We inspect the crawl spaces under large buildings. These pits are dark, damp and cramped, and today a person crawls through them. We are a start-up and need a wheeled pit inspection robot that goes in alone, photographs floor, walls and pipes, and passes from pit to pit through the round holes in the foundation beams. The sill of a hole may stand a metre above the floor, over plain concrete.

Crews are waiting for the first robots, and what they learn will change the next ones. A damaged part must be replaced within days, with hand tools.

The robot works out of sight, with its own light and a view from both ends. A lost radio link must not drop it off a wall, and a person beside it must be able to cut its drives by hand. The air is damp and dusty; there is no standing water.

The maker has a general machine and fabrication shop, with outside suppliers for castings, mouldings, printed parts, springs, coatings, electronics and catalogue drives.

| Need | Target or limit |
|---|---|
| Robots a year | 5 |
| Sill to climb | up to 1,000 mm |
| Hole to pass | 600 mm round |
| Length, straight | 1,800 mm at most |
| Width and height, cables included | 300 mm each at most |
| Mass, ready to run | 13 kg at most |
| Speed on flat floor | 0.25 m/s at least |
| Turning radius at the centre line, in a right-angle corner | 300 mm at most |
| Clearance under the body, between the wheels | 25 mm at least |
| Landing load on any one wheel | 150 N |
| Running time | 1 hour |

## Design

**1. Getting over a metre of wall**

A rigid chassis tips over a sill only once its middle passes the edge. With its rear on the floor, half its length must exceed 1 m, so it is over 2 m long and breaks the 1.8 m limit. The body therefore bends: one section stays on the floor, some climb the wall, and one lies in the hole.

Sections of 250 mm put four on the wall and six in all. That gives seven axles over 1,500 mm, or 1,632 mm over 132 mm wheels. Five sections of 333 mm would save joints and just fit. At the 13 kg limit, however, two of them held level weigh 5.3 kg at 0.37 m, which is 19 N m. Two 250 mm sections weigh 4.5 kg at 0.28 m and ask 12.5 N m.

**2. Where the joints go**

- Five pitch joints lie on the inner wheel axles. In the corner of floor and wall the axis then stays one wheel radius from both, and each section runs parallel to its surface. They swing from -100° to 100°, or to 90° where a box rides just ahead of the joint.
- Six yaw joints lie midway between axles. At ±55° the path radius is 125 / tan 27.5° = 240 mm. Neighbouring tyres would touch at 2 × atan(59 / 92.5) = 65°.

**3. Torque at the joints**

All joints use one type of bus servo: 10.6 N m at stall, 30 rpm, 165 g with its horn.

- **Pitch:** one servo can't hold 12.5 N m, so two lie back to back and give 21.2 N m. A full climb is estimated at 15 N m, and a pair with warm windings at 18.4 N m; both are still to be tested. A pair holds only a fifth of stall, 4.2 N m, for long. Lifts last seconds, and the robot rests with its raised sections upright.
- **Yaw:** dragging two axles sideways asks about 0.8 × 16 N × (0.125 + 0.375) m = 6.4 N m. One servo is enough for that. Three axles at once would ask 14 N m, so the robot steers while it rolls. An idler opposite its horn supports the yoke on both sides, 49 mm apart, so a lift doesn't tilt the output shaft.
- **Horn screws:** friction under the seven M2.5 screws holds about 7 N m. Two of the seven are therefore shoulder screws in reamed holes. At stall each carries 10.6 / 0.022 = 482 N, or 80 MPa on its 3 × 2 mm shank and 142 MPa in its thread, which alone enters the horn.

**4. Nine driven wheels out of fourteen**

Each end axle has two driven wheels and each inner axle one. The pitch pair sits 10 mm off centre, which leaves room for one wheel servo beside it. A second would push its wheel 20 mm further out and add 82 g an axle.

A wheel servo gives 4.1 N m at stall and 0.82 N m for long. Nine hold 9 × 0.82 / 0.066 = 112 N, about the robot's weight. At 46 rpm the robot runs at 0.32 m/s.

**5. Keeping landings out of the wheels' gears**

- A driven hub runs in a sealed 6804 bearing in a milled frame. The tyre's middle is only 2.8 mm outboard of the bearing's, so 150 N tilts the hub by 0.4 N m.
- A free wheel runs on two sealed 688 bearings. Its 8 mm stainless stub axle bends by 150 N × 13 mm, or about 40 MPa.
- On inner axles, both wheels stand on milled carriers between the link plates, so their tilt goes into the section and not straight into the pitch horns. On end axles, three posts hold each frame to an arm, and two ties stop the arms from splaying.

**6. Structure**

- Servo sections are two 2.5 mm 5052 plates with the pitch servos between them.
- Yokes are a bent 5052 U, an 8 mm 6061 bar and two flat 6061 arms. Dowels locate bar, arms and U on each other.
- Acetal skids slide over the sill and cover the yaw idlers. Their soles are 33 mm above the floor.
- Boxes, housings and wheels are PA12. Most walls are 2 mm, thickened round ports and screws, because this weight is lifted.

**7. Power, and what happens when it stops**

A 22.2 V, 5 Ah pack holds 111 Wh. It rides just ahead of axle 2, where it weighs down the floor end in a climb. A converter makes a 13.8 V servo rail, and the total current is limited to 24 A.

A lost link stops the wheels and holds the joints under power. The stop button opens a loop that shuts off the converter and drops a relay. The joints have no brakes, so the body then sinks, slowed by a resistor across the dead rail. It can come down on whoever pressed the button, so every joint needs a brake that closes without power, and locks by teeth, as friction brakes for 15 N m would be far too heavy; all eleven must share the 13 − 11.5 = 1.5 kg left with the stronger yaw yokes and the pitch joints' slip clutches, and this weight adds to the 15 N m of a climb. The model that follows has none of the changes I ask for here, nor room yet for brakes beside its pitch arms, and this holds up its release.

**8. Cables past eleven joints**

The servos have no hollow shafts, so the harness loops outside the body. Each loop is held at both ends. Where a loop is too short for a 12 mm sleeve, separate leads of 7 mm or less flex instead. Every axle has a branch board with fused servo sockets, so a servo lead crosses one joint at most.

**9. Seeing**

The tail has a depth camera, a dome camera and a ring of LEDs. The head has a depth camera, a laser scanner and a lamp. Range sensors look down through the five belly skids.

**Making, at five robots a year**

- Laser-cut sheet, bent where needed: yokes, arms, plates, masts and brackets. A change needs only a new cutting file.
- Milled: bars, cheeks, frames, carriers and skids.
- Turned: hubs, stub axles, spacers and ties.
- Printed in nylon powder: boxes, lids, housings and wheels. This needs no tooling and leaves no supports inside.
- Moulded: 70 tyres a year, from one simple two-part mould.
- Bought, for each robot: 25 servos, bearings, pack, converters, computers, cameras, scanner, connectors and screws.

**Assembly and service**

1. Build each servo section between its plates, and each yoke with its branch board.
2. Start at the tail. Slide each next unit on from the front, horn pilots into slots, and put in the shoulder screws first.
3. Add stub carriers and skids, then both housings.
4. Mount and load the boxes. Lay the finished harness into their open slots and shut the lids.
5. Fit the wheel drives, then the wheels.
6. Store the joint zeros with the robot straight in a jig, and test the stop.

A driven wheel comes off with eight screws. The pack lifts out after four lid screws and one plug.

**Check against the brief**

- 1,000 mm sill: not met yet, as the lift overloads the yaw horns; to be tested once their yokes have bearings. The reach is just there, at 4 × 250 mm, and 15 N m leaves 23 % in a warm pair. At 13 kg the climb would ask about 15 × 13 / 11.5 = 17 N m and leave 8 %. That is too little on an estimate: the pitch pairs need more torque, or the raised sections less weight.
- 600 mm hole: met by size for the body; the largest section is about 245 × 250 mm. The first harness loop rubs until it is held higher, as the round wall rises about 7 mm from tyre to loop.
- Length: met, 1,632 mm.
- Width: 199 mm over the wheels and about 245 mm with the loops as laid; to be tested through the joints' travel.
- Height: 250 mm to the dome; the moving loops are to be tested with the width.
- Mass: to be worked out again with the brakes, the slip clutches, the stronger yaw yokes and any larger pack; as modelled it is 11.5 kg by estimate.
- Speed: met, 0.32 m/s unloaded and 0.8 × 0.318 = 0.254 m/s at a fifth of stall torque.
- Turning radius: met, 240 mm.
- Clearance: met on flat floor, 33 mm under the skids and about 29 mm under the slack of the servo leads. At a pitch joint raised by 90°, in the corner below a wall, this slack hangs to about 12 mm, which is a miss. An elastic cord must draw it up into the yoke. Its pull and its anchor points have to be worked out and tried over the joint's whole travel, and the model doesn't have it yet.
- 150 N landing: not met yet; the stresses worked above are low, but on a head wheel it puts up to 150 × 0.125 = 18.8 N m into yaw 6, or 364 N on horn and idler, and 37.5 N m into pitch 6, whose pair stalls at 21.2 N m. Each pitch joint needs a slip clutch that lets go between the 17 N m of a climb and this stall torque, by spring-loaded balls, as a friction clutch would be too heavy. Side thrust on a driven wheel goes into its servo's horn, and what an inner axle passes on to the next section goes through the pitch horns; both have to be worked out and tested.
- One hour: to be tested; 111 Wh at about 100 W leaves little for losses, and holding eleven brakes open must come out of the same 11 Wh. The draw has to be worked out, and the pack may have to grow.
- Lost link on a wall: not met yet; the joints hold under power, but a pair caught in mid-lift is above the 4.2 N m that it can hold for long. The brakes must close here too.
- Stop by hand: the button on the tail's left side cuts the drives, but is safe beside a raised body only with the brakes.
- Own light and a view from both ends: met, with a lamp or LED ring and a camera at each.
- Photographs of floor, walls and pipes: to be tested in a dark pit, for sharpness and light.
- Repair with hand tools: met for screwed parts; pressed bearings, stub axles and dowels need a bench press, so the maker stocks them ready-pressed in the parts that screw on. Replacement within days isn't shown; the other spares to stock must still be listed.

**Trade-offs I accept, except the overloaded yaw horns, low loop and damp air**

- Three sections held level would ask about 26 N m at the mass limit, more than a pair has. The controller rears the front ones first.
- Four reared sections need a wall to lean on. The controller raises the fourth only when the skids' range sensors see the wall.
- A 15 N m lift pulls on a yaw joint's horn and idler with 15 / 0.0515 = 291 N each. That is far over the horn's catalogue load of about 40 N, and it brings the yoke's sheet close to its yield. Both need a load test before the first climb. At seven times its load the horn can't be trusted to pass, so the yaw yokes need bearings of their own and thicker sheet; the sizes have to be worked out for the 17 N m of a climb at 13 kg and the 18.8 N m of a landing, and may cost clearance under the skids.
- The first harness loop hangs beside a wheel to about 5 mm above the floor and can catch on rubble. A cord or clip must hold it higher, and isn't drawn yet.
- With pitch 2 above 60°, the controller keeps yaw 1 within ±20°, or the battery box would meet the tail.
- The frame is open. Bearings are sealed, and boards get an acrylic coating after soldering, with their sockets masked, but the fans draw in damp air and dust. They need filters, which the model lacks, and the robot a damp test before release.

design.py (build123d, millimetres) builds the pieces and their assembly, and ends with product, the parts list, where each made piece names the folder of its shop programs. Its other words: bodies: what moves as one, the first standing still; joins: how the copies of a body hold; joints: a tree, each at 0 in the pose drawn; rolls: how it runs on the floor; cables: drawn only; order: each copy with the way it comes from, and how far; show: about six seconds of the product at work; along: threaded on before the wire is fixed; yearly: how many are made in a year; spec: the ratings, loads, sizes and flows of such a product; drives: what moves each axis. Part 1 of 4:

FILE: design.py
"""Articulated wheeled robot for underfloor pit inspection: seven axles, six yaw and five pitch joints.

Each link has x across, y toward the head and z up. Odd links carry the servo cases and the inner wheels, even links are the yokes on the horns.
"""
import math
from collections import defaultdict

from build123d import *


# ---------------------------------------------------------------- chain
LINK = 125  # axle to yaw axis
AXLES = 7
YAW_POSE = {1: 3, 2: 0, 3: -2, 4: 3, 5: 0, 6: -6}
PITCH_POSE = {2: 8, 3: 90, 4: -13, 5: -85, 6: -2}
JOINT_STALL, JOINT_RPM, WHEEL_STALL, WHEEL_RPM = 10.6, 30, 4.1, 46  # the servos at 12 V, which the farthest of them keeps in a climb
JOINT_AMPS, WHEEL_AMPS, RAIL_AMPS = 4.4, 2.3, 24  # each servo's limit is its stall current; the limit of their sum
YAW_LIMIT, PITCH_LIMIT, PITCH_LIMIT_BOX = 55, 100, 90
FOLD_PITCH, FOLD_YAW = 60, 20  # with pitch 2 raised further, the controller keeps yaw 1 within this, and the battery box 5 mm off the tail
DRIVEN_SIDE = {2: -1, 3: 1, 4: -1, 5: 1, 6: -1}  # the red wheel of each inner axle
BOX_AXLES, BRACKET_AXLE, ON_FLOOR = (2, 4, 6), 5, (1, 2)

# ---------------------------------------------------------------- holes and sheet
CLEAR = {2: 2.2, 2.5: 2.9, 3: 3.4, 4: 4.3}
CORE = {3: 2.5, 4: 3.3, 5: 4.2}
TAP_DEPTH, CORE_DEPTH = 7.5, 9.5  # blind M3
INSERT_D, INSERT_L, INSERT_HOLE = 4, 5, 7
TAPPING_PILOT = 2.3
CLINCH_D = 4.2
DOWEL, DOWEL_PRESS, DOWEL_SLIP, DOWEL_DEPTH = (3, 6), 2.98, 3.1, 5  # ISO 2338: its reamed seat, its drilled hole, their depth where blind
PRINT_PLAY = 0.3
SKIN, LAND = 2, 5  # what is lifted has thin walls, which keep their full thickness so far round each port and screw
SHEET, BEND_R = 2.5, 2.5
THIN_SHEET = 1.5
WASHERS = {3: (3.2, 7, 0.5), 5: (5.3, 10, 1)}

# ---------------------------------------------------------------- joint servo
SERVO_W, SERVO_D, SERVO_NOSE, SERVO_TAIL, SERVO_R = 33.5, 44, 13.75, 44.75, 3
SERVO_HOLES_ALONG, SERVO_HOLES_ACROSS, SERVO_THREAD = (4, 36), 12, 5
HORN_D, HORN_H, HORN_PCD = 26, 2.5, 22  # a horn is tapped through its flange alone, and no screw goes in further
HORN_BOSS, HORN_SUNK, HORN_GAP, HORN_LEAD_IN = 16, 3, 0.5, 0.5
PILOT_D, PILOT_H, SERVO_SOCKET = 8, 4, 32
FITTED_HOLE, FITTED_SHANK, FITTED_HEAD, FITTED_L = 3, (2.97, 2), (5, 2), 5  # two of a horn's screws have a ground shank, in reamed H7 holes
HORN_FACE = SERVO_D / 2 + HORN_H

# ---------------------------------------------------------------- wheel servo
DRIVE_W, DRIVE_D, DRIVE_NOSE, DRIVE_TAIL = 28.5, 34, 11.25, 35.25
DRIVE_HOLES, DRIVE_SOCKET = [(-11, 32), (11, 32)], (18, 28)
DRIVE_HORN_D, DRIVE_HORN_H, DRIVE_PCD, DRIVE_BOSS = 20.5, 2, 16, 11

# ---------------------------------------------------------------- yokes
YOKE_H = 36
YOKE_JOINT = SERVO_TAIL  # yaw axis to the face where the two yokes meet
YOKE_DEPTH = LINK - YOKE_JOINT  # axle to that face
YOKE_BOLTS = [(x, z) for x in (-12, 12) for z in (-12, 12)]
YOKE_WINDOW = 14
BAR_T, BAR_FLOOR, BAR_POCKET = 8, 3.5, (49, 31, 3)  # the bar between an axle's arms takes the pitch torque in torsion
BAR_RIB = 17  # runs through a pitch bar's pocket, and takes a screw of the branch board
BAR_END_HOLES, BAR_TAP, BAR_CORE = (-13, 13), 9, 10.1  # M4; the drill's point stops short of the pocket
BAR_END_DOWELS, YOKE_DOWELS = (-6.5, 6.5), [(0, -11.5), (0, 11.5)]  # locate the arms on the bar, and the bar on the yaw yoke
ARM_L = YOKE_DEPTH + 2
SLOT_W = PILOT_D + 0.4
PITCH_OFFSET = 10  # the pitch servos sit this far toward the free wheel
ARM_DRIVEN = SERVO_D + HORN_H - PITCH_OFFSET  # centre plane to the inside of each arm
ARM_FREE = SERVO_D + HORN_H + PITCH_OFFSET
EAR_H, EAR_TIP, EAR_R = 48, 14, 5
POST_L, POST_AF, POST_SEAT_D, POST_SINK = 35, 5.5, 6.5, 1  # the posts of an end axle stand in seats that locate the axle frame
POSTS = [(-19, -8), (19, -8), (0, 41)]  # across the arm, along it toward the base

# ---------------------------------------------------------------- servo links
CHEEK_T, CHEEK_L, CHEEK_SINK = 8, 46, 3.5
CHEEK_X = (SERVO_W + CHEEK_T) / 2
CHEEK_EDGE_HOLES = (12, 28)  # behind the yaw axis
CHEEK_END_HOLES = (-5, 5)
CHEEK_WINDOW = (20, 10, 3.5)
SPACER_D, SPACER_X, SPACER_Y = 7, 18, 56
LINK_BOLTS = [(s * x, y) for x, y in ((SPACER_X, SPACER_Y), (CHEEK_X, LINK - CHEEK_EDGE_HOLES[1])) for s in (-1, 1)]
FINGER_BOLTS = [(s * CHEEK_X, LINK - CHEEK_EDGE_HOLES[0]) for s in (-1, 1)]
PITCH_SERVO_X = (-PITCH_OFFSET - SERVO_D / 2, -PITCH_OFFSET + SERVO_D / 2)
PITCH_SERVO_BOLTS = [(x + s * SERVO_HOLES_ACROSS, y) for y in SERVO_HOLES_ALONG for x in PITCH_SERVO_X for s in (-1, 1)]
PLATE_TOP = SERVO_W / 2 + SHEET
PLATE_W, PLATE_END, NOTCH_W = 53, 119, SERVO_W + 0.7
LEAD_Y = 67
SKID_W, SKID_T, SKID_FROM, SKID_TO, SKID_R, SKID_RAMP = 52, 14, 48, 143, 5, 2
SKID_RELIEF, SKID_LAND = (34, 78, 3.5), 106  # width and start of the channel under the yaw servo, and the step of its rails; the skid lies on the plate up to the land's end
SKID_SOLE, SKID_SWING = 4, YOKE_H / 2 + 1  # the sole runs on under the idler and its screws; the yaw yoke swings above it
TAIL_SKID_FROM, TAIL_SKID_T, TAIL_SKID_GRIP = 88, SKID_T + SHEET, 14.5
TAIL_SKID_BOLTS = LINK_BOLTS[2:] + FINGER_BOLTS
SKID_GRIP, SKID_SINK_D = 5, 6.5
SENSOR = (18, 12, 6)
SENSOR_R, SENSOR_WINDOW = 2.5, 9

# ---------------------------------------------------------------- holds of the harness
CLIP_SIZES, CLIP_W, CLIP_T, CLIP_REACH, CLIP_END = (7, 12), 10, 1.2, 7, 4.5  # P-clips: bores, width, wall; from the bore to the screw, and on to the tab's end
MAST_LEAN, MAST_CLIP, MAST_SPACER = 13, 43, (4.3, 8, 8)  # the clips' screw, beside and above the middle of a bar's end; the spacers hold a mast clear of a box that swings back
MAST_FOOT, MAST_STEM, MAST_HEAD, MAST_R = (12, 38), 14, (32, 12), 2.5
BRACKET_W, BRACKET_FOOT = 36, 10
BRACKET_H, BRACKET_BACK, BRACKET_CLIP = 35, 9, (8, 28)  # its top edge swings 4 mm clear of the trunk connectors
SHIELD_H, SHIELD_BACK = 40, 17

# ---------------------------------------------------------------- wheels
WHEEL_D, RIM_D, TYRE_W, TYRE_EDGE = 132, 122, 16.5, 2
WHEEL_SEAT = 90.5  # centre plane to the hub flange's face; wheel and hub sizes count from there
RIM_INNER, LIP_H, WHEEL_EDGE, WHEEL_CROWN = -14.5, 1, 3.5, 9
RIM_T, WEB_T, WEB_END = 2, 3, 2  # the web thins from the boss to the rim, which it meets so far above the seat
WHEEL_HOLES, WHEEL_HOLE_D, WHEEL_HOLE_R, RIB_T = 12, 3, 48, 2
HUB_PILOT, HUB_FLANGE, HUB_FLANGE_T, HUB_PCD, HUB_SCREWS, HUB_CHAMFER = 24, 42, 2.5, 33, 3, 0.5
HUB_RECESS, HUB_FLOOR, HUB_SHOULDER, HUB_FLOAT, HUB_BORE, HUB_HOLE = 21, 1, 23, 0.3, 8, 3.2
WHEEL_BEARING, FREE_BEARING = (20, 32, 7, 23.8), (8, 16, 5, 10.6)  # 6804 and 688, both sealed (2RS): bore, outside, width, inner ring
WHEEL_SEAT_D, FREE_SEAT_D, JOURNAL_D = 31.98, 15.99, 19.98  # the outer rings are pressed in, and the drive hub's journal slides
FRAME_FACE = ARM_DRIVEN + SHEET + POST_L - POST_SINK
FRAME_T, FRAME_THIN, FRAME_BOSS_D, FRAME_SLOT, FRAME_LIP_D, FRAME_SINK_D = 12, 6, 39, 2.5, 29, 6
FRAME_OUTLINE, FRAME_R = [(24, -20), (24, 12), (15, 47)], 6
DRIVE_HORN_FACE = FRAME_FACE + FRAME_SLOT + DRIVE_HORN_H
FREE_INNER, BEARING_GAP, FREE_HUB_BORE = 78, 7, 14
STUB_HEAD, STUB_PRESS, STUB_BORE, STUB_JOURNAL, SLEEVE_D = (13, 2), 8.03, 8, 7.98, 10.4  # s6 in an H7 seat
STUB_TAP, STUB_CORE = 9, 11.5
STUB_END = FREE_INNER + 2 * FREE_BEARING[2] + BEARING_GAP - 0.6  # short of the bearings, so that the end screw clamps them

# ---------------------------------------------------------------- carriers of the inner wheels
# They are screwed between the link plates and reach round the yoke's arms, so that a wheel's load goes into the link and none of its tilt into a pitch servo's horn.
CASE_DRIVEN, CASE_FREE = ARM_DRIVEN - HORN_H, ARM_FREE - HORN_H  # centre plane to the face of each pitch servo
CARRIER_Y, WING_EDGE = 24, 5  # ahead of the axle, where the arms don't swing; the plates' wings reach so far past their screws
BLOCK_L, BLOCK_T, BLOCK_EDGE_HOLES, BLOCK_END_HOLES, BLOCK_END_DOWELS = FRAME_FACE - CASE_DRIVEN, 12, (6, 23), (-11, 11), (-4.5, 4.5)
BLOCK_Y, BLOCK_WINDOW_X, BLOCK_CORE = CARRIER_Y + BLOCK_T / 2, 17, 10.5
DRIVE_FRAME_OUTLINE = [(SERVO_W / 2, -CARRIER_Y - BLOCK_T), (21, -12), (21, 12), (17, 39)]
CARRIER_T, CARRIER_ARM, CARRIER_R = FREE_INNER - BEARING_GAP - CASE_FREE, 7, 13
CARRIER_FOOT, CARRIER_EDGE_HOLES, CARRIER_WINDOW_X = 18, (28.5, 37.5), 26
STUB_FACE = CASE_FREE + CARRIER_T - CARRIER_ARM
BLOCK_BOLTS, CARRIER_BOLTS = [(CASE_DRIVEN + x, BLOCK_Y) for x in BLOCK_EDGE_HOLES], [(-CASE_FREE - CARRIER_T / 2, y) for y in CARRIER_EDGE_HOLES]

# ---------------------------------------------------------------- equipment boxes
BOX_W, BOX_L, BOX_Y, BOX_FLOOR, BOX_RIM, BOX_SLOPE, BOX_WALL, BOX_R = 126, 80, 68, 30, 114, 11, 3, 6
HOOD_W, HOOD_BACK, HOOD_LOW, HOOD_TOP, HOOD_R = 68, 34, 22, 54, 18
BATTERY_RIM = BOX_RIM + 4  # room for the pack
LID_T, LID_L = 3.5, 81.5
LID_POCKET = (47, 64, 1.5)  # two in the underside, with a rib between them
LID_BOLTS, LID_BOSS_X = [(x, y) for x in (-57, 57) for y in (-33.5, 33.5)], 52.5
BOX_BACK, BOX_FRONT, BOX_BED, BOX_TOP = BOX_Y - BOX_L / 2, BOX_Y + BOX_L / 2, BOX_FLOOR + BOX_WALL, BOX_RIM + BOX_L / 2
PAD, PAD_SQUEEZED = (68, 48, 3), 2
FAN, FAN_BORE, FAN_HUB, FAN_HOLES, FAN_LAND = (25, 10), 23.5, 12, [(-10, -10), (10, 10)], 56
VENT, VENT_PITCH, VENT_GROUPS, VENT_Z, DRAIN, DRAIN_X = (18, 2.5), 5, (-20, 20), 94, 40, 51
GROMMET_HOLE, GROMMET_BORE, GROMMET_D, GROMMET_LIP = 15, 12, 19, 2
TIE_W, TIE_T = 3.6, 1.2
BOX_SIDE_PORT, BOX_FRONT_PORTS, BOX_GLAND, GLAND_HOLE, LEAD_D = (84, 98), [(38, 102), (10, 102)], (-30, 104), 12.3, 4.5
BOARD_T, BOARD_BOSS = 1.6, 3.5

# ---------------------------------------------------------------- in the computer boxes
COMPUTER, COMPUTER_X, FINS = (72, 56, 40), -8, (11, 3, 5, 16)  # channels along x: count, width, pitch, depth
COMPUTER_Z, COMPUTER_FAN_Z = BOX_BED + PAD_SQUEEZED, 62
# Its sockets, as (y, z, width, height), face the 32 mm of free room at the box's right end.
COMPUTER_SOCKETS = {"network 1": (-18, 12, 12, 9), "network 2": (-3, 12, 12, 9), "USB 1": (13, 7, 13, 5), "USB 2": (13, 16, 13, 5), "supply": (23, 12, 4, 8)}
DECK_Z = COMPUTER_Z + COMPUTER[2]
DECK_T, DECK_EAR, DECK_BOLTS = 3, 9, [(x, BOX_Y + y) for x in (-45, 8) for y in (-33, 33)]
CARD, CARD_X, CARD_Z, CARD_HOLES = (72, 54), -10, DECK_Z + DECK_T + BOARD_BOSS, [(x, y) for x in (-31.5, 31.5) for y in (-22.5, 22.5)]
USB_SOCKET, BUS_OUT, SENSE_IN = (-18, -18), (22, 12), (20, -13)

# ---------------------------------------------------------------- in the battery box
PACK_VOLTS, SERVO_VOLTS, LOGIC_VOLTS = 22.2, 13.8, 12
POWER, POWER_X, POWER_Z, POWER_FAN_Z = (100, 70), 2, BOX_BED + BOARD_BOSS, 46
TRAY_HOLES, WELL_HOLES = [(x, y) for x in (-46, 8) for y in (-31, 31)], [(46, -31), (46, 31)]  # in the power board
TRAY_Z, TRAY_T, TRAY_LEG, TRAY_GRIP, KERB = 59, 2.5, 9.5, 2, (2.5, 6)
# Six 21700 cells lie along x in two layers, 71 x 65.1 x 43.4 at their largest; 2 for the tabs, 6 for the protection board and a case of 1.5 go on top.
PACK, PACK_R, PACK_AT = (82, 69, 47), 2, (-11, 70)
PACK_Z = TRAY_Z + TRAY_T + PAD_SQUEEZED
BATTERY_FRONT_PORTS = [(42, 102 - GROMMET_D), (42, 102)]  # one slot beside the pack takes both
FINGER_NOTCH, FINGER_Z = 22, 100
# The converters: size, place on the board, and pins (input, return, output, return; the servos' has a remote input).
SERVO_CONVERTER = ((37, 34, 19), (-29, -9), [(7.6, -14), (-7.6, -14), (7.6, 14), (-7.6, 14), (0, -14)])
LOGIC_CONVERTER = ((23, 16, 10), (-29, 25.5), [(9, 4), (9, -4), (-9, -4), (-9, 4)])
CONVERTER_HOLE = 2
PACK_SOCKET, TRUNK_SOCKETS, UPRIGHT_H, UPRIGHT_HOLE = (40, -21), [(40, 3), (40, -9)], 28, 4.5  # upright XT60s, in the well beside the pack
TAIL_SOCKET, FRONT_SOCKET, FAN_SOCKET = (37.5, 23), (40, 13.5), (-45, 15)

# ---------------------------------------------------------------- branch board
# The trunk connectors lie flat, below a box that swings back, and open toward the robot's top; TRUNK_MOUTH takes in the plug and its solder cups.
BRANCH, TRUNK_AT, TRUNK_MOUTH = (71, 36), [(18.5, -15), (1.5, -15)], 29.5
BRANCH_HOLES, BRANCH_SPACER = [(31.5, 0), (-31.5, 0)], (3.2, 6, 3)  # the spacers keep the sockets' solder tails off the bar
XT60, XT60_PITCH, XT60_HOLE = (16, 8.4), 7.2, 2.7  # section, and the pins of the XT60PW socket
# The upright sockets stand at the robot's right end of the board. Under a box the board lies against the free arm: plugs and leads then have the lane beside the hood, which nothing sweeps.
BRANCH_SHIFT = ARM_FREE - ARM_DRIVEN
SERVO_SOCKETS, BUS_SOCKET = [(-24, 7.5 * (k - 1.5)) for k in range(4)], (-31.5, 11)
SERVO_PLUG, SERVO_LATCH, BUS_PLUG = (6, 6, 16), (2.9, 3.4, 5), (4.5, 10, 8)  # Nano-Fit 2 x 2 with its latch (reach, width, start), and JST PH, each as mated

# ---------------------------------------------------------------- tail and head: y points from the end axle to the robot's middle
WALL, CORNER = 3, 4
NOSE_W, NOSE_FRONT, NOSE_BACK, NOSE_TOP = 84, -46, -15, 54
SADDLE_W, SADDLE_END = 69, 50
SADDLE_FOOT, SADDLE_STEP, SADDLE_CLIP = 40, 28, (27, 55)  # below the step it leaves room for the servos' plugs; the screw of the trunk's clip
SADDLE_BOLTS = [(1, 19), (38.5, 12)]  # clear of the wheel servo; the axle ties lie as far below the axle
TOWER_W, TOWER_LOW, TOWER_INSET = 90, 62, 6.5
TAIL_TOWER, HEAD_TOWER = (20, 100, 116), (33, 85, 128)  # front face, back face, top
TOWER_PORT, TOWER_LEAD = (22, 28), (36, 98)  # ahead of the back face; the port's depth under the lid, the leads' height
TAIL_CAMERA_LEAD, SCANNER_LEAD_Z, FILLER_FLANGE = 44, 116, 1.2
LID_EAR = (12, 30)  # the tail's lid overhangs the camera's lead
TAB_Y, TAB_W, TAB_H, TAB_BOLT = -34, 14, 24, 15
NOSE_PLATE_BOLTS = [(-28, 30), (28, 30)]
CAMERA, CAMERA_BACK, CAMERA_Z, CAMERA_HOLES = (90, 25, 25), -25, 72, 45  # two M3 holes 45 apart, which take 3 mm of screw
MOUNT_W, MOUNT_FRONT, MOUNT_TOP, MOUNT_BOLTS = 56, -44, 80, [(-20, -37), (20, -37)]
SWITCH_Z, CHARGE_AT, BUZZER_AT, PANEL_HOLE = 22, (-23, 16), (2, 39), 16.3
STOP_AT = (72, 90)  # on the tower's left side, clear of wheel and lamp ring, where a palm strikes it
LAMP_HOLES, DRIVER_HOLE, PLUG_HOLE = [(-9, 0), (9, 0)], 7, 16
RING_Y, RING_D, RING_LOW, RING_H, COVER_T, STRIP_H, LEDS = 60, 138, 135, 17, 2.5, 13, 28
PIPE_D, PIPE_BORE = 22, 17  # passes a USB plug
DOME_D, DOME_FLANGE, DOME_FLANGE_T, DOME_H, DOME_PCD, DOME_BODY = 44, 62, 5, 29, 53, 30
SCANNER, SCANNER_Y, SCANNER_HOLES = (50, 70), 5, [(x, y) for x in (-20, 20) for y in (-20, 20)]
GUARD_W, GUARD_FRONT = 70, -18
VIDEO, VIDEO_AHEAD, VIDEO_HOLES = (64, 30, 12), 19, [(-25, 0), (25, 0)]

LOW, HIGH = (Align.CENTER, Align.CENTER, Align.MIN), (Align.CENTER, Align.CENTER, Align.MAX)


# ================================================================ modelling helpers
def ring(count, pcd, start=0):
    """Points on a pitch circle."""
    turns = [math.radians(start + 360 * k / count) for k in range(count)]
    return [(pcd / 2 * math.cos(t), pcd / 2 * math.sin(t)) for t in turns]


HORN_BOLTS = ring(8, HORN_PCD, -45)[:7]  # the yoke's slot lies over the eighth, toward -y
FITTED_BOLTS = HORN_BOLTS[1::4]  # opposite each other, across the slot
PLAIN_BOLTS = [at for at in HORN_BOLTS if at not in FITTED_BOLTS]
DRIVE_BOLTS, HUB_BOLTS = ring(8, DRIVE_PCD), ring(HUB_SCREWS, HUB_PCD)
DOME_BOLTS = ring(3, DOME_PCD, 90)


def facing(point, way):
    """A place at the point whose z axis points that way."""
    return Location(Plane(origin=point, z_dir=way))


def drill(points, way, d, depth, mode=Mode.SUBTRACT):
    """Holes that enter at the points, in a face that looks that way; with Mode.ADD, bosses under that face."""
    with Locations(*[facing(p, way) for p in points]):
        Cylinder(d / 2, depth, align=HIGH, mode=mode)


def tap(points, way, size=3, depth=TAP_DEPTH, core_depth=CORE_DEPTH):
    drill(points, way, size, depth)
    drill(points, way, CORE[size], core_depth)


def level(spots, z):
    return [(x, y, z) for x, y in spots]


def block(x0, x1, y0, y1, z0, z1, radius=0, mode=Mode.ADD):
    """A box between those faces, with rounded upright edges."""
    with BuildSketch(Plane.XY.offset(z0)) as plan:
        with Locations(((x0 + x1) / 2, (y0 + y1) / 2)):
            RectangleRounded(x1 - x0, y1 - y0, radius) if radius else Rectangle(x1 - x0, y1 - y0)
    extrude(plan.sketch, z1 - z0, mode=mode)


def in_wall(point, way, width, wall, top, play=0.0, mode=Mode.ADD):
    """An upright strip of a wall whose outer face looks that way, from the point up to top; play comes off its sides and faces."""
    middle, size = Vector(point) - Vector(way) * wall / 2, (wall - 2 * play, width - 2 * play)
    with Locations(middle):
        Box(*(size if way[0] else size[::-1]), top - middle.Z, align=LOW, mode=mode)


def lay_in(point, way, d, wall, top):
    """A port that is open to the rim: a lead is laid into it with its plugs and its grommet or gland on."""
    drill([point], way, d, wall)
    in_wall(point, way, d, wall, top, mode=Mode.SUBTRACT)


def port_land(point, way, d, wall, top):
    """Brings a thin wall to its full thickness round such a port."""
    in_wall(Vector(point) - Vector(0, 0, d / 2 + LAND), way, d + 2 * LAND, wall, top)


def profile(points):
    """Half the section of a round piece, as (radius, z)."""
    with BuildSketch(Plane.XZ) as half:
        Polygon(*points, align=None)
    return half.sketch


def corners(sketch, points):
    return [v for v in sketch.vertices() if any(math.dist((v.X, v.Y), p) < 0.01 for p in points)]


def channel(left, right, base, t=SHEET, r=BEND_R):
    """The base of a bent U and its two bends: outside faces at x = left, x = right and y = base; the arms go on toward +y."""
    with BuildSketch() as u:
        with Locations(((left + right) / 2, base)):
            RectangleRounded(right - left, 4 * (r + t), r + t, align=(Align.CENTER, Align.MIN))
        with Locations(((left + right) / 2, base + t)):
            RectangleRounded(right - left - 2 * t, 4 * (r + t), r, align=(Align.CENTER, Align.MIN), mode=Mode.SUBTRACT)
        with Locations(((left + right) / 2, base)):
            Rectangle(right - left, r + t, align=(Align.CENTER, Align.MIN), mode=Mode.INTERSECT)
    return u.sketch


def angle_section(length, height, t=SHEET, r=BEND_R):
    """A bent L: outside corner at the origin, legs along +x and +y."""
    with BuildSketch() as section:
        Polygon((0, 0), (length, 0), (length, t), (t, t), (t, height), (0, height), align=None)
        fillet(corners(section, [(0, 0)]), r + t)
        fillet(corners(section, [(t, t)]), r)
    return section.sketch


# ================================================================ yokes and frames
def yoke_arm(length, ears=False, horn=True, holes=()):
    """An arm as cut: the joint's axis at the origin, its root toward +x. Holes are (along, across, diameter)."""
    half, ear = YOKE_H / 2, EAR_H / 2
    with BuildSketch() as arm:
        if ears:
            Polygon((-EAR_TIP, -ear), (0, -ear), (half, -half), (length, -half), (length, half), (half, half), (0, ear), (-EAR_TIP, ear), align=None)
            fillet(arm.vertices().filter_by(lambda v: v.X < length - 1), EAR_R)
            with Locations(*[(along, across) for across, along in POSTS]):
                Circle(CLEAR[3] / 2, mode=Mode.SUBTRACT)
        else:
            Circle(half)
            Rectangle(length, YOKE_H, align=(Align.MIN, Align.CENTER))
        if horn:
            with Locations((-half, 0)):
                SlotCenterToCenter(YOKE_H, SLOT_W, mode=Mode.SUBTRACT)
            fillet(arm.vertices().filter_by(lambda v: v.X < -1 and abs(v.Y) < SLOT_W), 1.5)
            with Locations(*[(along, across) for across, along in PLAIN_BOLTS]):
                Circle(CLEAR[2.5] / 2, mode=Mode.SUBTRACT)
        for along, across, d in holes:
            with Locations((along, across)):
                Circle(d / 2, mode=Mode.SUBTRACT)
    return arm.sketch


YAW_ARM_L = YOKE_JOINT - SHEET - BEND_R
ARM_FITTED = [(along, across) for across, along in FITTED_BOLTS]


def make_yaw_yoke():
    """A bent U about the joint's axis, which is x; its base lies toward -y."""
    outside = HORN_FACE + SHEET
    with BuildPart() as part:
        extrude(channel(-outside, outside, -YOKE_JOINT), YOKE_H / 2, both=True)
        for x in (-HORN_FACE, outside):
            extrude(Plane((x, 0, 0), x_dir=(0, -1, 0), z_dir=(-1, 0, 0)) * yoke_arm(YAW_ARM_L), SHEET, dir=(-1, 0, 0))
            drill([(x, y, z) for z, y in FITTED_BOLTS], (1, 0, 0), FITTED_HOLE, SHEET)
        drill([(0, -YOKE_JOINT, 0)], (0, -1, 0), YOKE_WINDOW, SHEET)
        drill([(x, -YOKE_JOINT, z) for x, z in YOKE_BOLTS], (0, -1, 0), CLINCH_D, SHEET)
        drill([(x, -YOKE_JOINT, z) for z, x in YOKE_DOWELS], (0, -1, 0), DOWEL_SLIP, SHEET)
    return part.part


ARM_DOWELS = [(YOKE_DEPTH - BAR_T / 2, z) for z in BAR_END_DOWELS]


def axle_arm_outline(holes=(), **kind):
    """A flat arm whose root is screwed to the end of a bar."""
    with BuildSketch() as arm:
        add(yoke_arm(ARM_L, holes=[*holes, *[(YOKE_DEPTH - BAR_T / 2, z, CLEAR[4]) for z in BAR_END_HOLES]], **kind))
        fillet(arm.vertices().group_by(Axis.X)[-1], 2)
    return arm.sketch


END_ARM = dict(ears=True, horn=False, holes=[(y, s * z, CLEAR[3]) for y, z in SADDLE_BOLTS for s in (-1, 1)])


def axle_arm(**kind):
    with BuildPart() as part:
        extrude(axle_arm_outline(**kind), SHEET)
        drill(level(ARM_DOWELS, SHEET), (0, 0, 1), DOWEL_SLIP, SHEET)
    return part.part


def make_pitch_arm():
    with BuildPart() as part:
        add(axle_arm())
        drill(level(ARM_FITTED, SHEET), (0, 0, 1), FITTED_HOLE, SHEET)
    return part.part


def make_end_arm():
    return axle_arm(**END_ARM)


CHEEK_BOLTS = [(s * CHEEK_X, z) for s in (-1, 1) for z in CHEEK_END_HOLES]
CHEEK_DOWELS = [(s * CHEEK_X, 0) for s in (-1, 1)]
PITCH_BAR = dict(reach=ARM_FREE, bolts=YOKE_BOLTS, dowels=YOKE_DOWELS, rib=BAR_RIB, board_holes=BRANCH_HOLES + [(x + BRANCH_SHIFT, y) for x, y in BRANCH_HOLES])
END_BAR = dict(reach=ARM_DRIVEN, bolts=YOKE_BOLTS + CHEEK_BOLTS, dowels=YOKE_DOWELS + CHEEK_DOWELS, rib=0, board_holes=BRANCH_HOLES)


def bar_pocket(rib):
    length, width, radius = BAR_POCKET
    with BuildSketch() as pocket:
        with GridLocations(0, (width + rib) / 2, 1, 2 if rib else 1):
            RectangleRounded(length, (width - rib) / 2 if rib else width, radius)
    return pocket.sketch


def yoke_bar(reach, bolts, dowels, rib, board_holes):
    """Lies on the yaw yoke with z = 0, and reaches from a driven arm to x = reach; the branch board stands over its pocket."""
    with BuildPart() as part:
        block(-ARM_DRIVEN, reach, -YOKE_H / 2, YOKE_H / 2, 0, BAR_T)
        extrude(Plane.XY.offset(BAR_FLOOR) * bar_pocket(rib), BAR_T, mode=Mode.SUBTRACT)
        drill([(0, 0, BAR_T)], (0, 0, 1), YOKE_WINDOW, BAR_T)
        drill(level(bolts, BAR_FLOOR), (0, 0, 1), CLEAR[3], BAR_FLOOR)
        drill(level(dowels, BAR_FLOOR), (0, 0, 1), DOWEL_PRESS, BAR_FLOOR)
        tap(level(board_holes, BAR_T), (0, 0, 1), 3, BAR_T, BAR_T)
        for x, s in ((-ARM_DRIVEN, -1), (reach, 1)):
            tap([(x, y, BAR_T / 2) for y in BAR_END_HOLES], (s, 0, 0), 4, BAR_TAP, BAR_CORE)
            drill([(x, y, BAR_T / 2) for y in BAR_END_DOWELS], (s, 0, 0), DOWEL_PRESS, DOWEL_DEPTH)
    return part.part


def make_pitch_bar():
    return yoke_bar(**PITCH_BAR)


def make_end_bar():
    return yoke_bar(**END_BAR)


def link_plate_outline():
    """Its two wings hold the carriers of the wheels."""
    left, right, half, notch = -CASE_FREE, CASE_DRIVEN, PLATE_W / 2, NOTCH_W / 2
    root, left_tip, right_tip = YOKE_DEPTH - 1.25, CARRIER_BOLTS[0][0] - WING_EDGE, BLOCK_BOLTS[1][0] + WING_EDGE
    with BuildSketch() as plate:
        Polygon((left, -3), (right, -3), (right, CARRIER_Y), (right_tip, CARRIER_Y), (right_tip, CARRIER_Y + BLOCK_T), (right, SERVO_TAIL), (half, LEAD_Y),
                (half, PLATE_END), (notch, PLATE_END), (notch, root), (-notch, root), (-notch, PLATE_END), (-half, PLATE_END),
                (-half, LEAD_Y), (left_tip, CARRIER_Y + CARRIER_FOOT), (left_tip, CARRIER_Y), (left, CARRIER_Y), align=None)
        fillet(plate.vertices(), SERVO_R)
        with Locations(*PITCH_SERVO_BOLTS):
            Circle(CLEAR[2.5] / 2, mode=Mode.SUBTRACT)
        with Locations(*LINK_BOLTS, *FINGER_BOLTS, *BLOCK_BOLTS, *CARRIER_BOLTS):
            Circle(CLEAR[3] / 2, mode=Mode.SUBTRACT)
        with Locations((0, LEAD_Y)):
            Circle(GROMMET_HOLE / 2, mode=Mode.SUBTRACT)
        with Locations(*[(x, sum(SERVO_HOLES_ALONG) / 2) for x in PITCH_SERVO_X]):
            SlotOverall(30, 16, mode=Mode.SUBTRACT)  # lets air to the servo cases
    return plate.sketch


def make_link_plate():
    with BuildPart() as part:
        extrude(link_plate_outline(), SHEET)
    return part.part


CHEEK_SERVO_HOLES = [(along, s * SERVO_HOLES_ACROSS) for along in SERVO_HOLES_ALONG for s in (-1, 1)]
CHEEK_WINDOW_X, CHEEK_SINK_D = sum(CHEEK_EDGE_HOLES) / 2, 5


def make_yaw_cheek():
    """Lies on the yaw servo's side with z = 0; x runs back from the yaw axis."""
    with BuildPart() as part:
        block(SERVO_TAIL - CHEEK_L, SERVO_TAIL, -SERVO_W / 2, SERVO_W / 2, 0, CHEEK_T)
        length, width, radius = CHEEK_WINDOW
        block(CHEEK_WINDOW_X - length / 2, CHEEK_WINDOW_X + length / 2, -width / 2, width / 2, 0, CHEEK_T, radius, Mode.SUBTRACT)
        drill(level(CHEEK_SERVO_HOLES, CHEEK_T), (0, 0, 1), CLEAR[2.5], CHEEK_T)
        drill(level(CHEEK_SERVO_HOLES, CHEEK_T), (0, 0, 1), CHEEK_SINK_D, CHEEK_SINK)
        for s in (-1, 1):
            tap([(x, s * SERVO_W / 2, CHEEK_T / 2) for x in CHEEK_EDGE_HOLES], (0, s, 0))
        tap([(SERVO_TAIL, y, CHEEK_T / 2) for y in CHEEK_END_HOLES], (1, 0, 0))
        drill([(SERVO_TAIL, 0, CHEEK_T / 2)], (1, 0, 0), DOWEL_SLIP, DOWEL_DEPTH)
    return part.part


def spacer(length):
    with BuildPart() as part:
        Cylinder(SPACER_D / 2, length, align=LOW)
        chamfer(part.edges().filter_by(GeomType.CIRCLE), HUB_CHAMFER)
        tap([(0, 0, length)], (0, 0, 1))
        tap([(0, 0, 0)], (0, 0, -1))
    return part.part


def make_link_spacer():
    return spacer(SERVO_W)


def make_axle_tie():
    """Keeps the end arms from splaying under the wheels' load."""
    return spacer(2 * ARM_DRIVEN)


def skid_outline(start=SKID_FROM):
    with BuildSketch() as plan:
        with Locations((0, (start + SKID_TO) / 2)):
            RectangleRounded(SKID_W, SKID_TO - start, SKID_R)
    return plan.sketch


def swing_room(radius=SKID_SWING):
    """What the yaw yoke's arm sweeps between its limits, as far as the skid reaches."""
    lean = math.radians(YAW_LIMIT)
    apex, side = LINK - radius / math.sin(lean), SKID_W / 2 + radius - SKID_SWING + 2 * SKID_R
    flank, end = apex + side / math.tan(lean), SKID_TO + radius - SKID_SWING + 2 * SKID_R
    with BuildSketch() as room:
        Polygon((0, apex), (side, flank), (side, end), (-side, end), (-side, flank), align=None)
        fillet(corners(room, [(0, apex)]), radius)
    return room.sketch


def make_tail_skid():
    """Hangs under the tail's cheeks from z = 0; servo, lead and idler lie between its rails."""
    width, sole = SKID_RELIEF[0], SKID_SOLE - TAIL_SKID_T
    with BuildPart() as part:
        extrude(skid_outline(TAIL_SKID_FROM), -TAIL_SKID_T)
        chamfer(part.edges().group_by(Axis.Z)[0], SKID_RAMP)
        block(-width / 2, width / 2, SKID_FROM, LINK, sole, 0, mode=Mode.SUBTRACT)
        extrude(swing_room(), sole, mode=Mode.SUBTRACT)
        drill(level(TAIL_SKID_BOLTS, 0), (0, 0, 1), HUB_HOLE, TAIL_SKID_T)
        drill(level(TAIL_SKID_BOLTS, -TAIL_SKID_T), (0, 0, -1), SKID_SINK_D, TAIL_SKID_T - TAIL_SKID_GRIP)
    return part.part


def make_belly_skid():
    """Hangs under the lower link plate from z = 0, holds the floor sensor, and takes the sill's edge off the yaw joint."""
    width, start, depth = SKID_RELIEF
    with BuildPart() as part:
        extrude(skid_outline(), -SKID_T)
        chamfer(part.edges().group_by(Axis.Z)[0], SKID_RAMP)
        block(-width / 2, width / 2, start, SKID_TO, SKID_SOLE - SKID_T, 0, SKID_R, Mode.SUBTRACT)
        block(-SKID_W, SKID_W, SKID_LAND, SKID_TO, -depth, 0, mode=Mode.SUBTRACT)
        extrude(swing_room(), SKID_SOLE - SKID_T, mode=Mode.SUBTRACT)
        block(-SENSOR[0] / 2 - 0.1, SENSOR[0] / 2 + 0.1, LEAD_Y - SENSOR[1] / 2 - 0.1, LEAD_Y + SENSOR[1] / 2 + 0.1, -SENSOR[2], 0, SENSOR_R, Mode.SUBTRACT)
        drill([(0, LEAD_Y, 0)], (0, 0, 1), SENSOR_WINDOW, SKID_T)
        drill(level(LINK_BOLTS, 0), (0, 0, 1), HUB_HOLE, SKID_T)
        drill(level(LINK_BOLTS, -SKID_T), (0, 0, -1), SKID_SINK_D, SKID_T - SKID_GRIP)
    return part.part


def angle_bolts(back):
    return [(s * SERVO_HOLES_ACROSS, SERVO_HOLES_ALONG[0] + back) for s in (-1, 1)]


def servo_angle(back, height):
    """A bent L under the two rear screws of a pitch servo; its outside corner is the origin, and lies so far behind the axle."""
    with BuildPart() as part:
        extrude(Plane.YZ * angle_section(back + BRACKET_FOOT, height), BRACKET_W / 2, both=True)
        fillet(part.edges().filter_by(Axis.Y).group_by(Axis.Z)[-1], CORNER)
        fillet(part.edges().filter_by(Axis.Z).group_by(Axis.Y)[-1], CORNER)
        drill(level(angle_bolts(back), SHEET), (0, 0, 1), CLEAR[2.5], SHEET)
    return part.part


def make_harness_bracket():
    """Stands on the link. A clip on its front holds the trunk parallel to the pitch axis."""
    x, z = BRACKET_CLIP
    with BuildPart() as part:
        add(servo_angle(BRACKET_BACK, BRACKET_H))
        drill([(x, 0, z)], (0, -1, 0), CLINCH_D, SHEET)
    return part.part


def make_servo_shield():
    """Rises from under the link and covers the servo's nose below the harness bracket."""
    return servo_angle(SHIELD_BACK, SHIELD_H)


def mast_outline():
    """The middle of a bar's end is the origin. The wires of a sleeve pass each side of the stem."""
    (foot, high), stem, (head, deep) = MAST_FOOT, MAST_STEM / 2, MAST_HEAD
    top = [(stem, MAST_CLIP - deep / 2), (head / 2, MAST_CLIP - deep / 2), (head / 2, MAST_CLIP + deep / 2)]
    with BuildSketch() as mast:
        Polygon((-foot / 2, -high / 2), (foot / 2, -high / 2), (MAST_LEAN + stem, BAR_END_HOLES[1]), *[(MAST_LEAN + x, y) for x, y in top], *[(MAST_LEAN - x, y) for x, y in reversed(top)],
                (MAST_LEAN - stem, high / 2), (-foot / 2, high / 2), align=None)
        fillet(mast.vertices(), MAST_R)
        with Locations(*[(0, y) for y in BAR_END_HOLES]):
            Circle(CLEAR[4] / 2, mode=Mode.SUBTRACT)
    return mast.sketch


def make_harness_mast():
    """Stands under the two screws of a pitch arm, and holds the clips of both sleeves that end at this axle."""
    with BuildPart() as part:
        extrude(mast_outline(), SHEET)
        drill([(MAST_LEAN, MAST_CLIP, SHEET)], (0, 0, 1), CLINCH_D, SHEET)
    return part.part


# ================================================================ wheels
def frame_outline(right):
    with BuildSketch() as plan:
        Polygon(*right, *[(-x, y) for x, y in reversed(right)], align=None)
        fillet(plan.vertices(), FRAME_R)
    return plan.sketch


FRAME_SLOT_W, DRIVE_POCKET = DRIVE_W + 0.2, -DRIVE_NOSE - 0.1


def wheel_frame(right, slot_start):
    """Carries the wheel servo under z = 0, and the seat of a 6804 bearing in a boss above."""
    seat, width = WHEEL_SEAT_D, WHEEL_BEARING[2]
    with BuildPart() as part:
        extrude(frame_outline(right), FRAME_THIN)
        Cylinder(FRAME_BOSS_D / 2, FRAME_T, align=LOW)
        block(-FRAME_SLOT_W / 2, FRAME_SLOT_W / 2, slot_start, DRIVE_TAIL + 0.1, 0, FRAME_SLOT, SERVO_R, Mode.SUBTRACT)
        drill([(0, 0, FRAME_T)], (0, 0, 1), seat, width)
        chamfer(part.edges().filter_by(GeomType.CIRCLE).filter_by(lambda e: abs(e.radius - seat / 2) < 0.01).sort_by(Axis.Z)[-1], 0.3)
        drill([(0, 0, FRAME_T)], (0, 0, 1), FRAME_LIP_D, FRAME_T)
        drill(level(DRIVE_HOLES, FRAME_T), (0, 0, 1), CLEAR[2.5], FRAME_T)
    return part.part


def make_axle_frame():
    """The frame of an end wheel, on three posts."""
    with BuildPart() as part:
        add(wheel_frame(FRAME_OUTLINE, -EAR_H))
        drill(level(POSTS, FRAME_T), (0, 0, 1), CLEAR[3], FRAME_T)
        drill(level(POSTS, 0), (0, 0, -1), POST_SEAT_D, POST_SINK)
        drill(level(POSTS[:2], FRAME_T), (0, 0, 1), FRAME_SINK_D, FRAME_T - FRAME_THIN)
    return part.part


LUG_BOLTS, LUG_DOWELS = [(x, -BLOCK_Y) for x in BLOCK_END_HOLES], [(x, -BLOCK_Y) for x in BLOCK_END_DOWELS]


def make_drive_frame():
    """The frame of an inner driven wheel; its lug is dowelled and screwed to the drive block."""
    with BuildPart() as part:
        add(wheel_frame(DRIVE_FRAME_OUTLINE, DRIVE_POCKET))
        drill(level(LUG_BOLTS, FRAME_THIN), (0, 0, 1), CLEAR[4], FRAME_THIN)
        drill(level(LUG_DOWELS, FRAME_THIN), (0, 0, 1), DOWEL_SLIP, FRAME_THIN)
    return part.part


def make_drive_block():
    """Stands between the link plates. It butts on the pitch servo's case at x = 0, and its far end takes the drive frame."""
    length, width, radius = CHEEK_WINDOW
    with BuildPart() as part:
        block(0, BLOCK_L, -SERVO_W / 2, SERVO_W / 2, 0, BLOCK_T)
        block(BLOCK_WINDOW_X - length / 2, BLOCK_WINDOW_X + length / 2, -width / 2, width / 2, 0, BLOCK_T, radius, Mode.SUBTRACT)
        for s in (-1, 1):
            tap([(x, s * SERVO_W / 2, BLOCK_T / 2) for x in BLOCK_EDGE_HOLES], (0, s, 0))
        tap([(BLOCK_L, y, BLOCK_T / 2) for y in BLOCK_END_HOLES], (1, 0, 0), 4, BAR_TAP, BLOCK_CORE)
        drill([(BLOCK_L, y, BLOCK_T / 2) for y in BLOCK_END_DOWELS], (1, 0, 0), DOWEL_PRESS, DOWEL_DEPTH)
    return part.part


def carrier_outline():
    """The axle is the origin, and the foot lies toward +x."""
    half, end = SERVO_W / 2, CARRIER_Y + CARRIER_FOOT
    with BuildSketch() as plan:
        Polygon((-CARRIER_R, -CARRIER_R), (CARRIER_Y, -half), (end, -half), (end, half), (CARRIER_Y, half), (-CARRIER_R, CARRIER_R), align=None)
        fillet(plan.vertices().group_by(Axis.X)[0], CARRIER_R - 3)
    return plan.sketch


def make_stub_carrier():
    """Its foot slides between the link plates up to the pitch servo's case, which is z = 0. Its arm holds the stub axle outside the yoke."""
    length, width, radius = CHEEK_WINDOW
    with BuildPart() as part:
        extrude(carrier_outline(), CARRIER_T)
        block(-2 * CARRIER_R, CARRIER_Y, -SERVO_W, SERVO_W, 0, CARRIER_T - CARRIER_ARM, mode=Mode.SUBTRACT)
        chamfer(part.edges().filter_by(Axis.X).group_by(Axis.Z)[0], HUB_CHAMFER)
        block(CARRIER_WINDOW_X - length / 2, CARRIER_WINDOW_X + length / 2, -width / 2, width / 2, 0, CARRIER_T, radius, Mode.SUBTRACT)
        drill([(0, 0, CARRIER_T)], (0, 0, 1), STUB_BORE, CARRIER_ARM)
        for s in (-1, 1):
            tap([(x, s * SERVO_W / 2, CARRIER_T / 2) for x in CARRIER_EDGE_HOLES], (0, s, 0))
    return part.part


HUB_END, HUB_STEP = DRIVE_HORN_FACE - WHEEL_SEAT, FRAME_FACE + FRAME_T + HUB_FLOAT - WHEEL_SEAT


def make_drive_hub():
    """Slides into the 6804 bearing and stops on the wheel servo's horn alone. With the eight screws in its recess out, wheel and hub draw off by hand."""
    journal, c = JOURNAL_D / 2, HUB_CHAMFER
    with BuildPart() as part:
        revolve(profile([(HUB_BORE / 2, HUB_END), (journal - 0.3, HUB_END), (journal, HUB_END + 0.3), (journal, HUB_STEP), (HUB_SHOULDER / 2, HUB_STEP),
                         (HUB_SHOULDER / 2, -HUB_FLANGE_T), (HUB_FLANGE / 2, -HUB_FLANGE_T), (HUB_FLANGE / 2, 0), (HUB_PILOT / 2, 0), (HUB_PILOT / 2, WHEEL_CROWN - c),
                         (HUB_PILOT / 2 - c, WHEEL_CROWN), (HUB_RECESS / 2, WHEEL_CROWN), (HUB_RECESS / 2, HUB_FLOOR), (HUB_BORE / 2, HUB_FLOOR)]), Axis.Z)
        drill(level(DRIVE_BOLTS, HUB_FLOOR), (0, 0, 1), CLEAR[2], HUB_FLOOR - HUB_END)
        drill(level(HUB_BOLTS, 0), (0, 0, 1), HUB_HOLE, HUB_FLANGE_T)
    return part.part


FREE_END = FREE_INNER - WHEEL_SEAT
FREE_SEATS = (FREE_END + FREE_BEARING[2], FREE_END + FREE_BEARING[2] + BEARING_GAP - 0.1)  # the collar is shorter than the spacer, so the balls aren't clamped

def make_free_hub():
    """Two 688 bearings sit against the collar in its bore."""
    seat, body, c = FREE_SEAT_D / 2, HUB_PILOT / 2, HUB_CHAMFER
    with BuildPart() as part:
        revolve(profile([(seat + c, FREE_END), (body - c, FREE_END), (body, FREE_END + c), (body, -HUB_FLANGE_T), (HUB_FLANGE / 2, -HUB_FLANGE_T), (HUB_FLANGE / 2, 0),
                         (body, 0), (body, WHEEL_CROWN - c), (body - c, WHEEL_CROWN), (seat + c, WHEEL_CROWN), (seat, WHEEL_CROWN - c), (seat, FREE_SEATS[1]),
                         (FREE_HUB_BORE / 2, FREE_SEATS[1]), (FREE_HUB_BORE / 2, FREE_SEATS[0]), (seat, FREE_SEATS[0]), (seat, FREE_END + c)]), Axis.Z)
        drill(level(HUB_BOLTS, 0), (0, 0, 1), HUB_HOLE, HUB_FLANGE_T)
    return part.part


STUB_L = STUB_END - STUB_FACE


def make_stub_axle():
    """Pressed into the stub carrier from inside, up to its head. The end screw draws bearings, spacers and carrier against that head."""
    (head, high), c = STUB_HEAD, HUB_CHAMFER
    with BuildPart() as part:
        revolve(profile([(0, -high), (head / 2, -high), (head / 2, 0), (STUB_PRESS / 2, 0), (STUB_PRESS / 2, CARRIER_ARM - c), (STUB_JOURNAL / 2, CARRIER_ARM),
                         (STUB_JOURNAL / 2, STUB_L - c), (STUB_JOURNAL / 2 - c, STUB_L), (0, STUB_L)]), Axis.Z)
        tap([(0, 0, STUB_L)], (0, 0, 1), 5, STUB_TAP, STUB_CORE)
    return part.part


SLEEVE_BORE = 8.1


def make_bearing_spacer():
    with BuildPart() as part:
        Cylinder(SLEEVE_D / 2, BEARING_GAP, align=LOW)
        drill([(0, 0, BEARING_GAP)], (0, 0, 1), SLEEVE_BORE, BEARING_GAP)
    return part.part


def make_wheel():
    """A domed disc with a rim, gussets inside and a ring of small holes."""
    bore, boss, rim, lip = HUB_PILOT / 2 + 0.15, HUB_FLANGE / 2 + 1, RIM_D / 2, RIM_INNER + TYRE_W
    with BuildPart() as part:
        with BuildSketch(Plane.XZ):
            with BuildLine():
                Polyline((boss, WHEEL_CROWN - WEB_T), (boss, 0), (bore, 0), (bore, WHEEL_CROWN), (boss - 4, WHEEL_CROWN))
                TangentArc((boss - 4, WHEEL_CROWN), (rim + LIP_H, WHEEL_EDGE), tangent=(1, 0))
                Polyline((rim + LIP_H, WHEEL_EDGE), (rim + LIP_H, lip), (rim, lip), (rim, RIM_INNER + 1), (rim - 0.5, RIM_INNER), (rim - RIM_T, RIM_INNER), (rim - RIM_T, WEB_END))
                TangentArc((boss, WHEEL_CROWN - WEB_T), (rim - RIM_T, WEB_END), tangent=(1, 0))
            make_face()
        revolve(axis=Axis.Z)
        rib = extrude(profile([(WHEEL_HOLE_R - 1, WHEEL_CROWN - WEB_T - 1), (rim - 1, RIM_INNER + 1), (rim - 1, WEB_END + 1)]), RIB_T / 2, both=True, mode=Mode.PRIVATE)
        with PolarLocations(0, WHEEL_HOLES):
            add(rib)
        drill(level(ring(WHEEL_HOLES, 2 * WHEEL_HOLE_R, 180 / WHEEL_HOLES), WHEEL_CROWN), (0, 0, 1), WHEEL_HOLE_D, WHEEL_CROWN)
        drill(level(HUB_BOLTS, 0), (0, 0, -1), TAPPING_PILOT, WHEEL_CROWN - 1.4)
    return part.part


def make_tyre():
    with BuildPart() as part:
        with BuildSketch(Plane.XZ) as section:
            with Locations((RIM_D / 2 + 0.05, 0)):
                Rectangle((WHEEL_D - RIM_D) / 2 - 0.05, TYRE_W, align=(Align.MIN, Align.CENTER))
            fillet(section.vertices().group_by(Axis.X)[-1], TYRE_EDGE)
        revolve(axis=Axis.Z)
    return part.part


# ================================================================ equipment boxes
RIM_PLANE, BATTERY_RIM_PLANE = [Plane(Pos(0, BOX_Y, rim) * Rot(BOX_SLOPE, 0, 0)) for rim in (BOX_RIM, BATTERY_RIM)]
BOX_PORTS, BATTERY_PORTS = [[((BOX_W / 2, *BOX_SIDE_PORT), (1, 0, 0)), *[((x, BOX_FRONT, z), (0, 1, 0)) for x, z in front]] for front in (BOX_FRONT_PORTS, BATTERY_FRONT_PORTS)]
GLAND_PORT, FINGER_PORT = ((BOX_GLAND[0], BOX_FRONT, BOX_GLAND[1]), (0, 1, 0)), ((-BOX_W / 2, BOX_Y, FINGER_Z), (-1, 0, 0))
BOX_SLOTS, BATTERY_SLOTS = [*[(*port, GROMMET_HOLE) for port in BOX_PORTS], (*GLAND_PORT, GLAND_HOLE)], [(*port, GROMMET_HOLE) for port in BATTERY_PORTS]


def fan_bolts(fan_z):
    return [(-BOX_W / 2, BOX_Y + y, fan_z + z) for y, z in FAN_HOLES]


def box_shell(slots, fan_z, rim, skin):
    """Stands on four feet on a servo link; its hood covers the pitch servos. A fan blows in at the left end; the air leaves by the floor at the right end and by the upper slots."""
    half, back, front = BOX_W / 2, BOX_BACK, BOX_FRONT
    with BuildPart() as part:
        block(-HOOD_W / 2, HOOD_W / 2, -HOOD_BACK, back + 1, HOOD_LOW, HOOD_TOP)
        fillet(part.edges().filter_by(Axis.X).group_by(Axis.Z)[-1].sort_by(Axis.Y)[0], HOOD_R)
        offset(amount=-min(skin, SHEET), openings=[part.faces().sort_by(Axis.Z)[0], part.faces().sort_by(Axis.Y)[-1]])
        block(-half, half, back, front, BOX_FLOOR, BOX_TOP, BOX_R)
        block(-half + skin, half - skin, back + skin, front - skin, BOX_BED, BOX_TOP, BOX_R - skin, Mode.SUBTRACT)
        in_wall((-half, BOX_Y, BOX_BED), (-1, 0, 0), FAN_LAND, BOX_WALL, fan_z + FAN[0] / 2 + LAND)
        for slot in slots:
            port_land(*slot, BOX_WALL, BOX_TOP)
        for s in (-1, 1):  # bosses of the lid screws
            x0, x1 = sorted((s * LID_BOSS_X, s * (half - 2)))
            block(x0, x1, back + 2, back + 11, rim.origin.Z - 22, BOX_TOP)
            block(x0, x1, front - 11, front - 2, rim.origin.Z - 7, BOX_TOP)
        split(bisect_by=rim, keep=Keep.BOTTOM)
        drill([rim.from_local_coords((x, y, 0)) for x, y in LID_BOLTS], rim.z_dir, INSERT_D, INSERT_HOLE)
        drill(level(LINK_BOLTS, BOX_FLOOR), (0, 0, 1), 10, BOX_FLOOR - PLATE_TOP, Mode.ADD)
        block(-NOTCH_W / 2, NOTCH_W / 2, YOKE_DEPTH, front, PLATE_TOP, SERVO_D / 2 + 0.5, mode=Mode.SUBTRACT)  # the feet stay clear of the yaw servo
        drill(level(LINK_BOLTS, BOX_BED), (0, 0, 1), SKID_SINK_D, BOX_BED - PLATE_TOP - SKID_GRIP)
        drill(level(LINK_BOLTS, BOX_BED), (0, 0, 1), CLEAR[3], BOX_BED - PLATE_TOP)
        for slot in slots:
            lay_in(*slot, BOX_WALL, BOX_TOP)
        with BuildSketch(Plane.YZ.offset(-half)):
            with Locations((BOX_Y, fan_z)):  # the fan's grille
                Circle(FAN_BORE / 2)
                with GridLocations(VENT_PITCH, 0, 4, 1):
                    Rectangle(1.5, FAN[0], mode=Mode.SUBTRACT)
            with Locations(*[(BOX_Y + y, VENT_Z) for y in VENT_GROUPS]):
                with GridLocations(VENT_PITCH, 0, 3, 1):
                    SlotOverall(*VENT, rotation=90)
        extrude(amount=BOX_WALL, mode=Mode.SUBTRACT)
        drill(fan_bolts(fan_z), (-1, 0, 0), HUB_HOLE, BOX_WALL)
        with BuildSketch(Plane.XY.offset(BOX_FLOOR)):
            with Locations((DRAIN_X, BOX_Y)):
                with GridLocations(VENT_PITCH, 0, 3, 1):
                    SlotOverall(DRAIN, VENT[1], rotation=90)
        extrude(amount=BOX_WALL, mode=Mode.SUBTRACT)
    return part.part


def make_equipment_box():
    """Holds a computer between kerbs and the deck's posts, which also keep the fan's air from passing beside it."""
    length, width, _ = COMPUTER
    with BuildPart() as part:
        add(box_shell(BOX_SLOTS, COMPUTER_FAN_Z, RIM_PLANE, SKIN))
        for x, y in DECK_BOLTS:
            y0, y1 = (y - DECK_EAR / 2, BOX_FRONT) if y > BOX_Y else (BOX_BACK, y + DECK_EAR / 2)
            block(x - DECK_EAR / 2, x + DECK_EAR / 2, y0, y1, BOX_BED, DECK_Z)
        drill(level(DECK_BOLTS, DECK_Z), (0, 0, 1), INSERT_D, INSERT_HOLE)
        with Locations((COMPUTER_X, BOX_Y, BOX_BED)):
            with GridLocations(length + 1 + KERB[0], 0, 2, 1):
                Box(KERB[0], width - 4 * CORNER, KERB[1], align=LOW)
    return part.part


def on_power(at, z=POWER_Z + BOARD_T):
    """A place on the power board, in its box."""
    return POWER_X + at[0], BOX_Y + at[1], z


def make_battery_box():
    """The power board lies on its floor and the pack straight under its lid. Thumb and finger take the pack at the notch and from the well beside it."""
    bosses = [on_power(at, POWER_Z) for at in TRAY_HOLES + WELL_HOLES]
    with BuildPart() as part:
        add(box_shell(BATTERY_SLOTS, POWER_FAN_Z, BATTERY_RIM_PLANE, BOX_WALL))
        lay_in(*FINGER_PORT, FINGER_NOTCH, BOX_WALL, BOX_TOP)
        drill(bosses, (0, 0, 1), 2 * INSERT_D, BOARD_BOSS, Mode.ADD)
        drill(bosses, (0, 0, 1), INSERT_D, INSERT_L + 0.5)
    return part.part
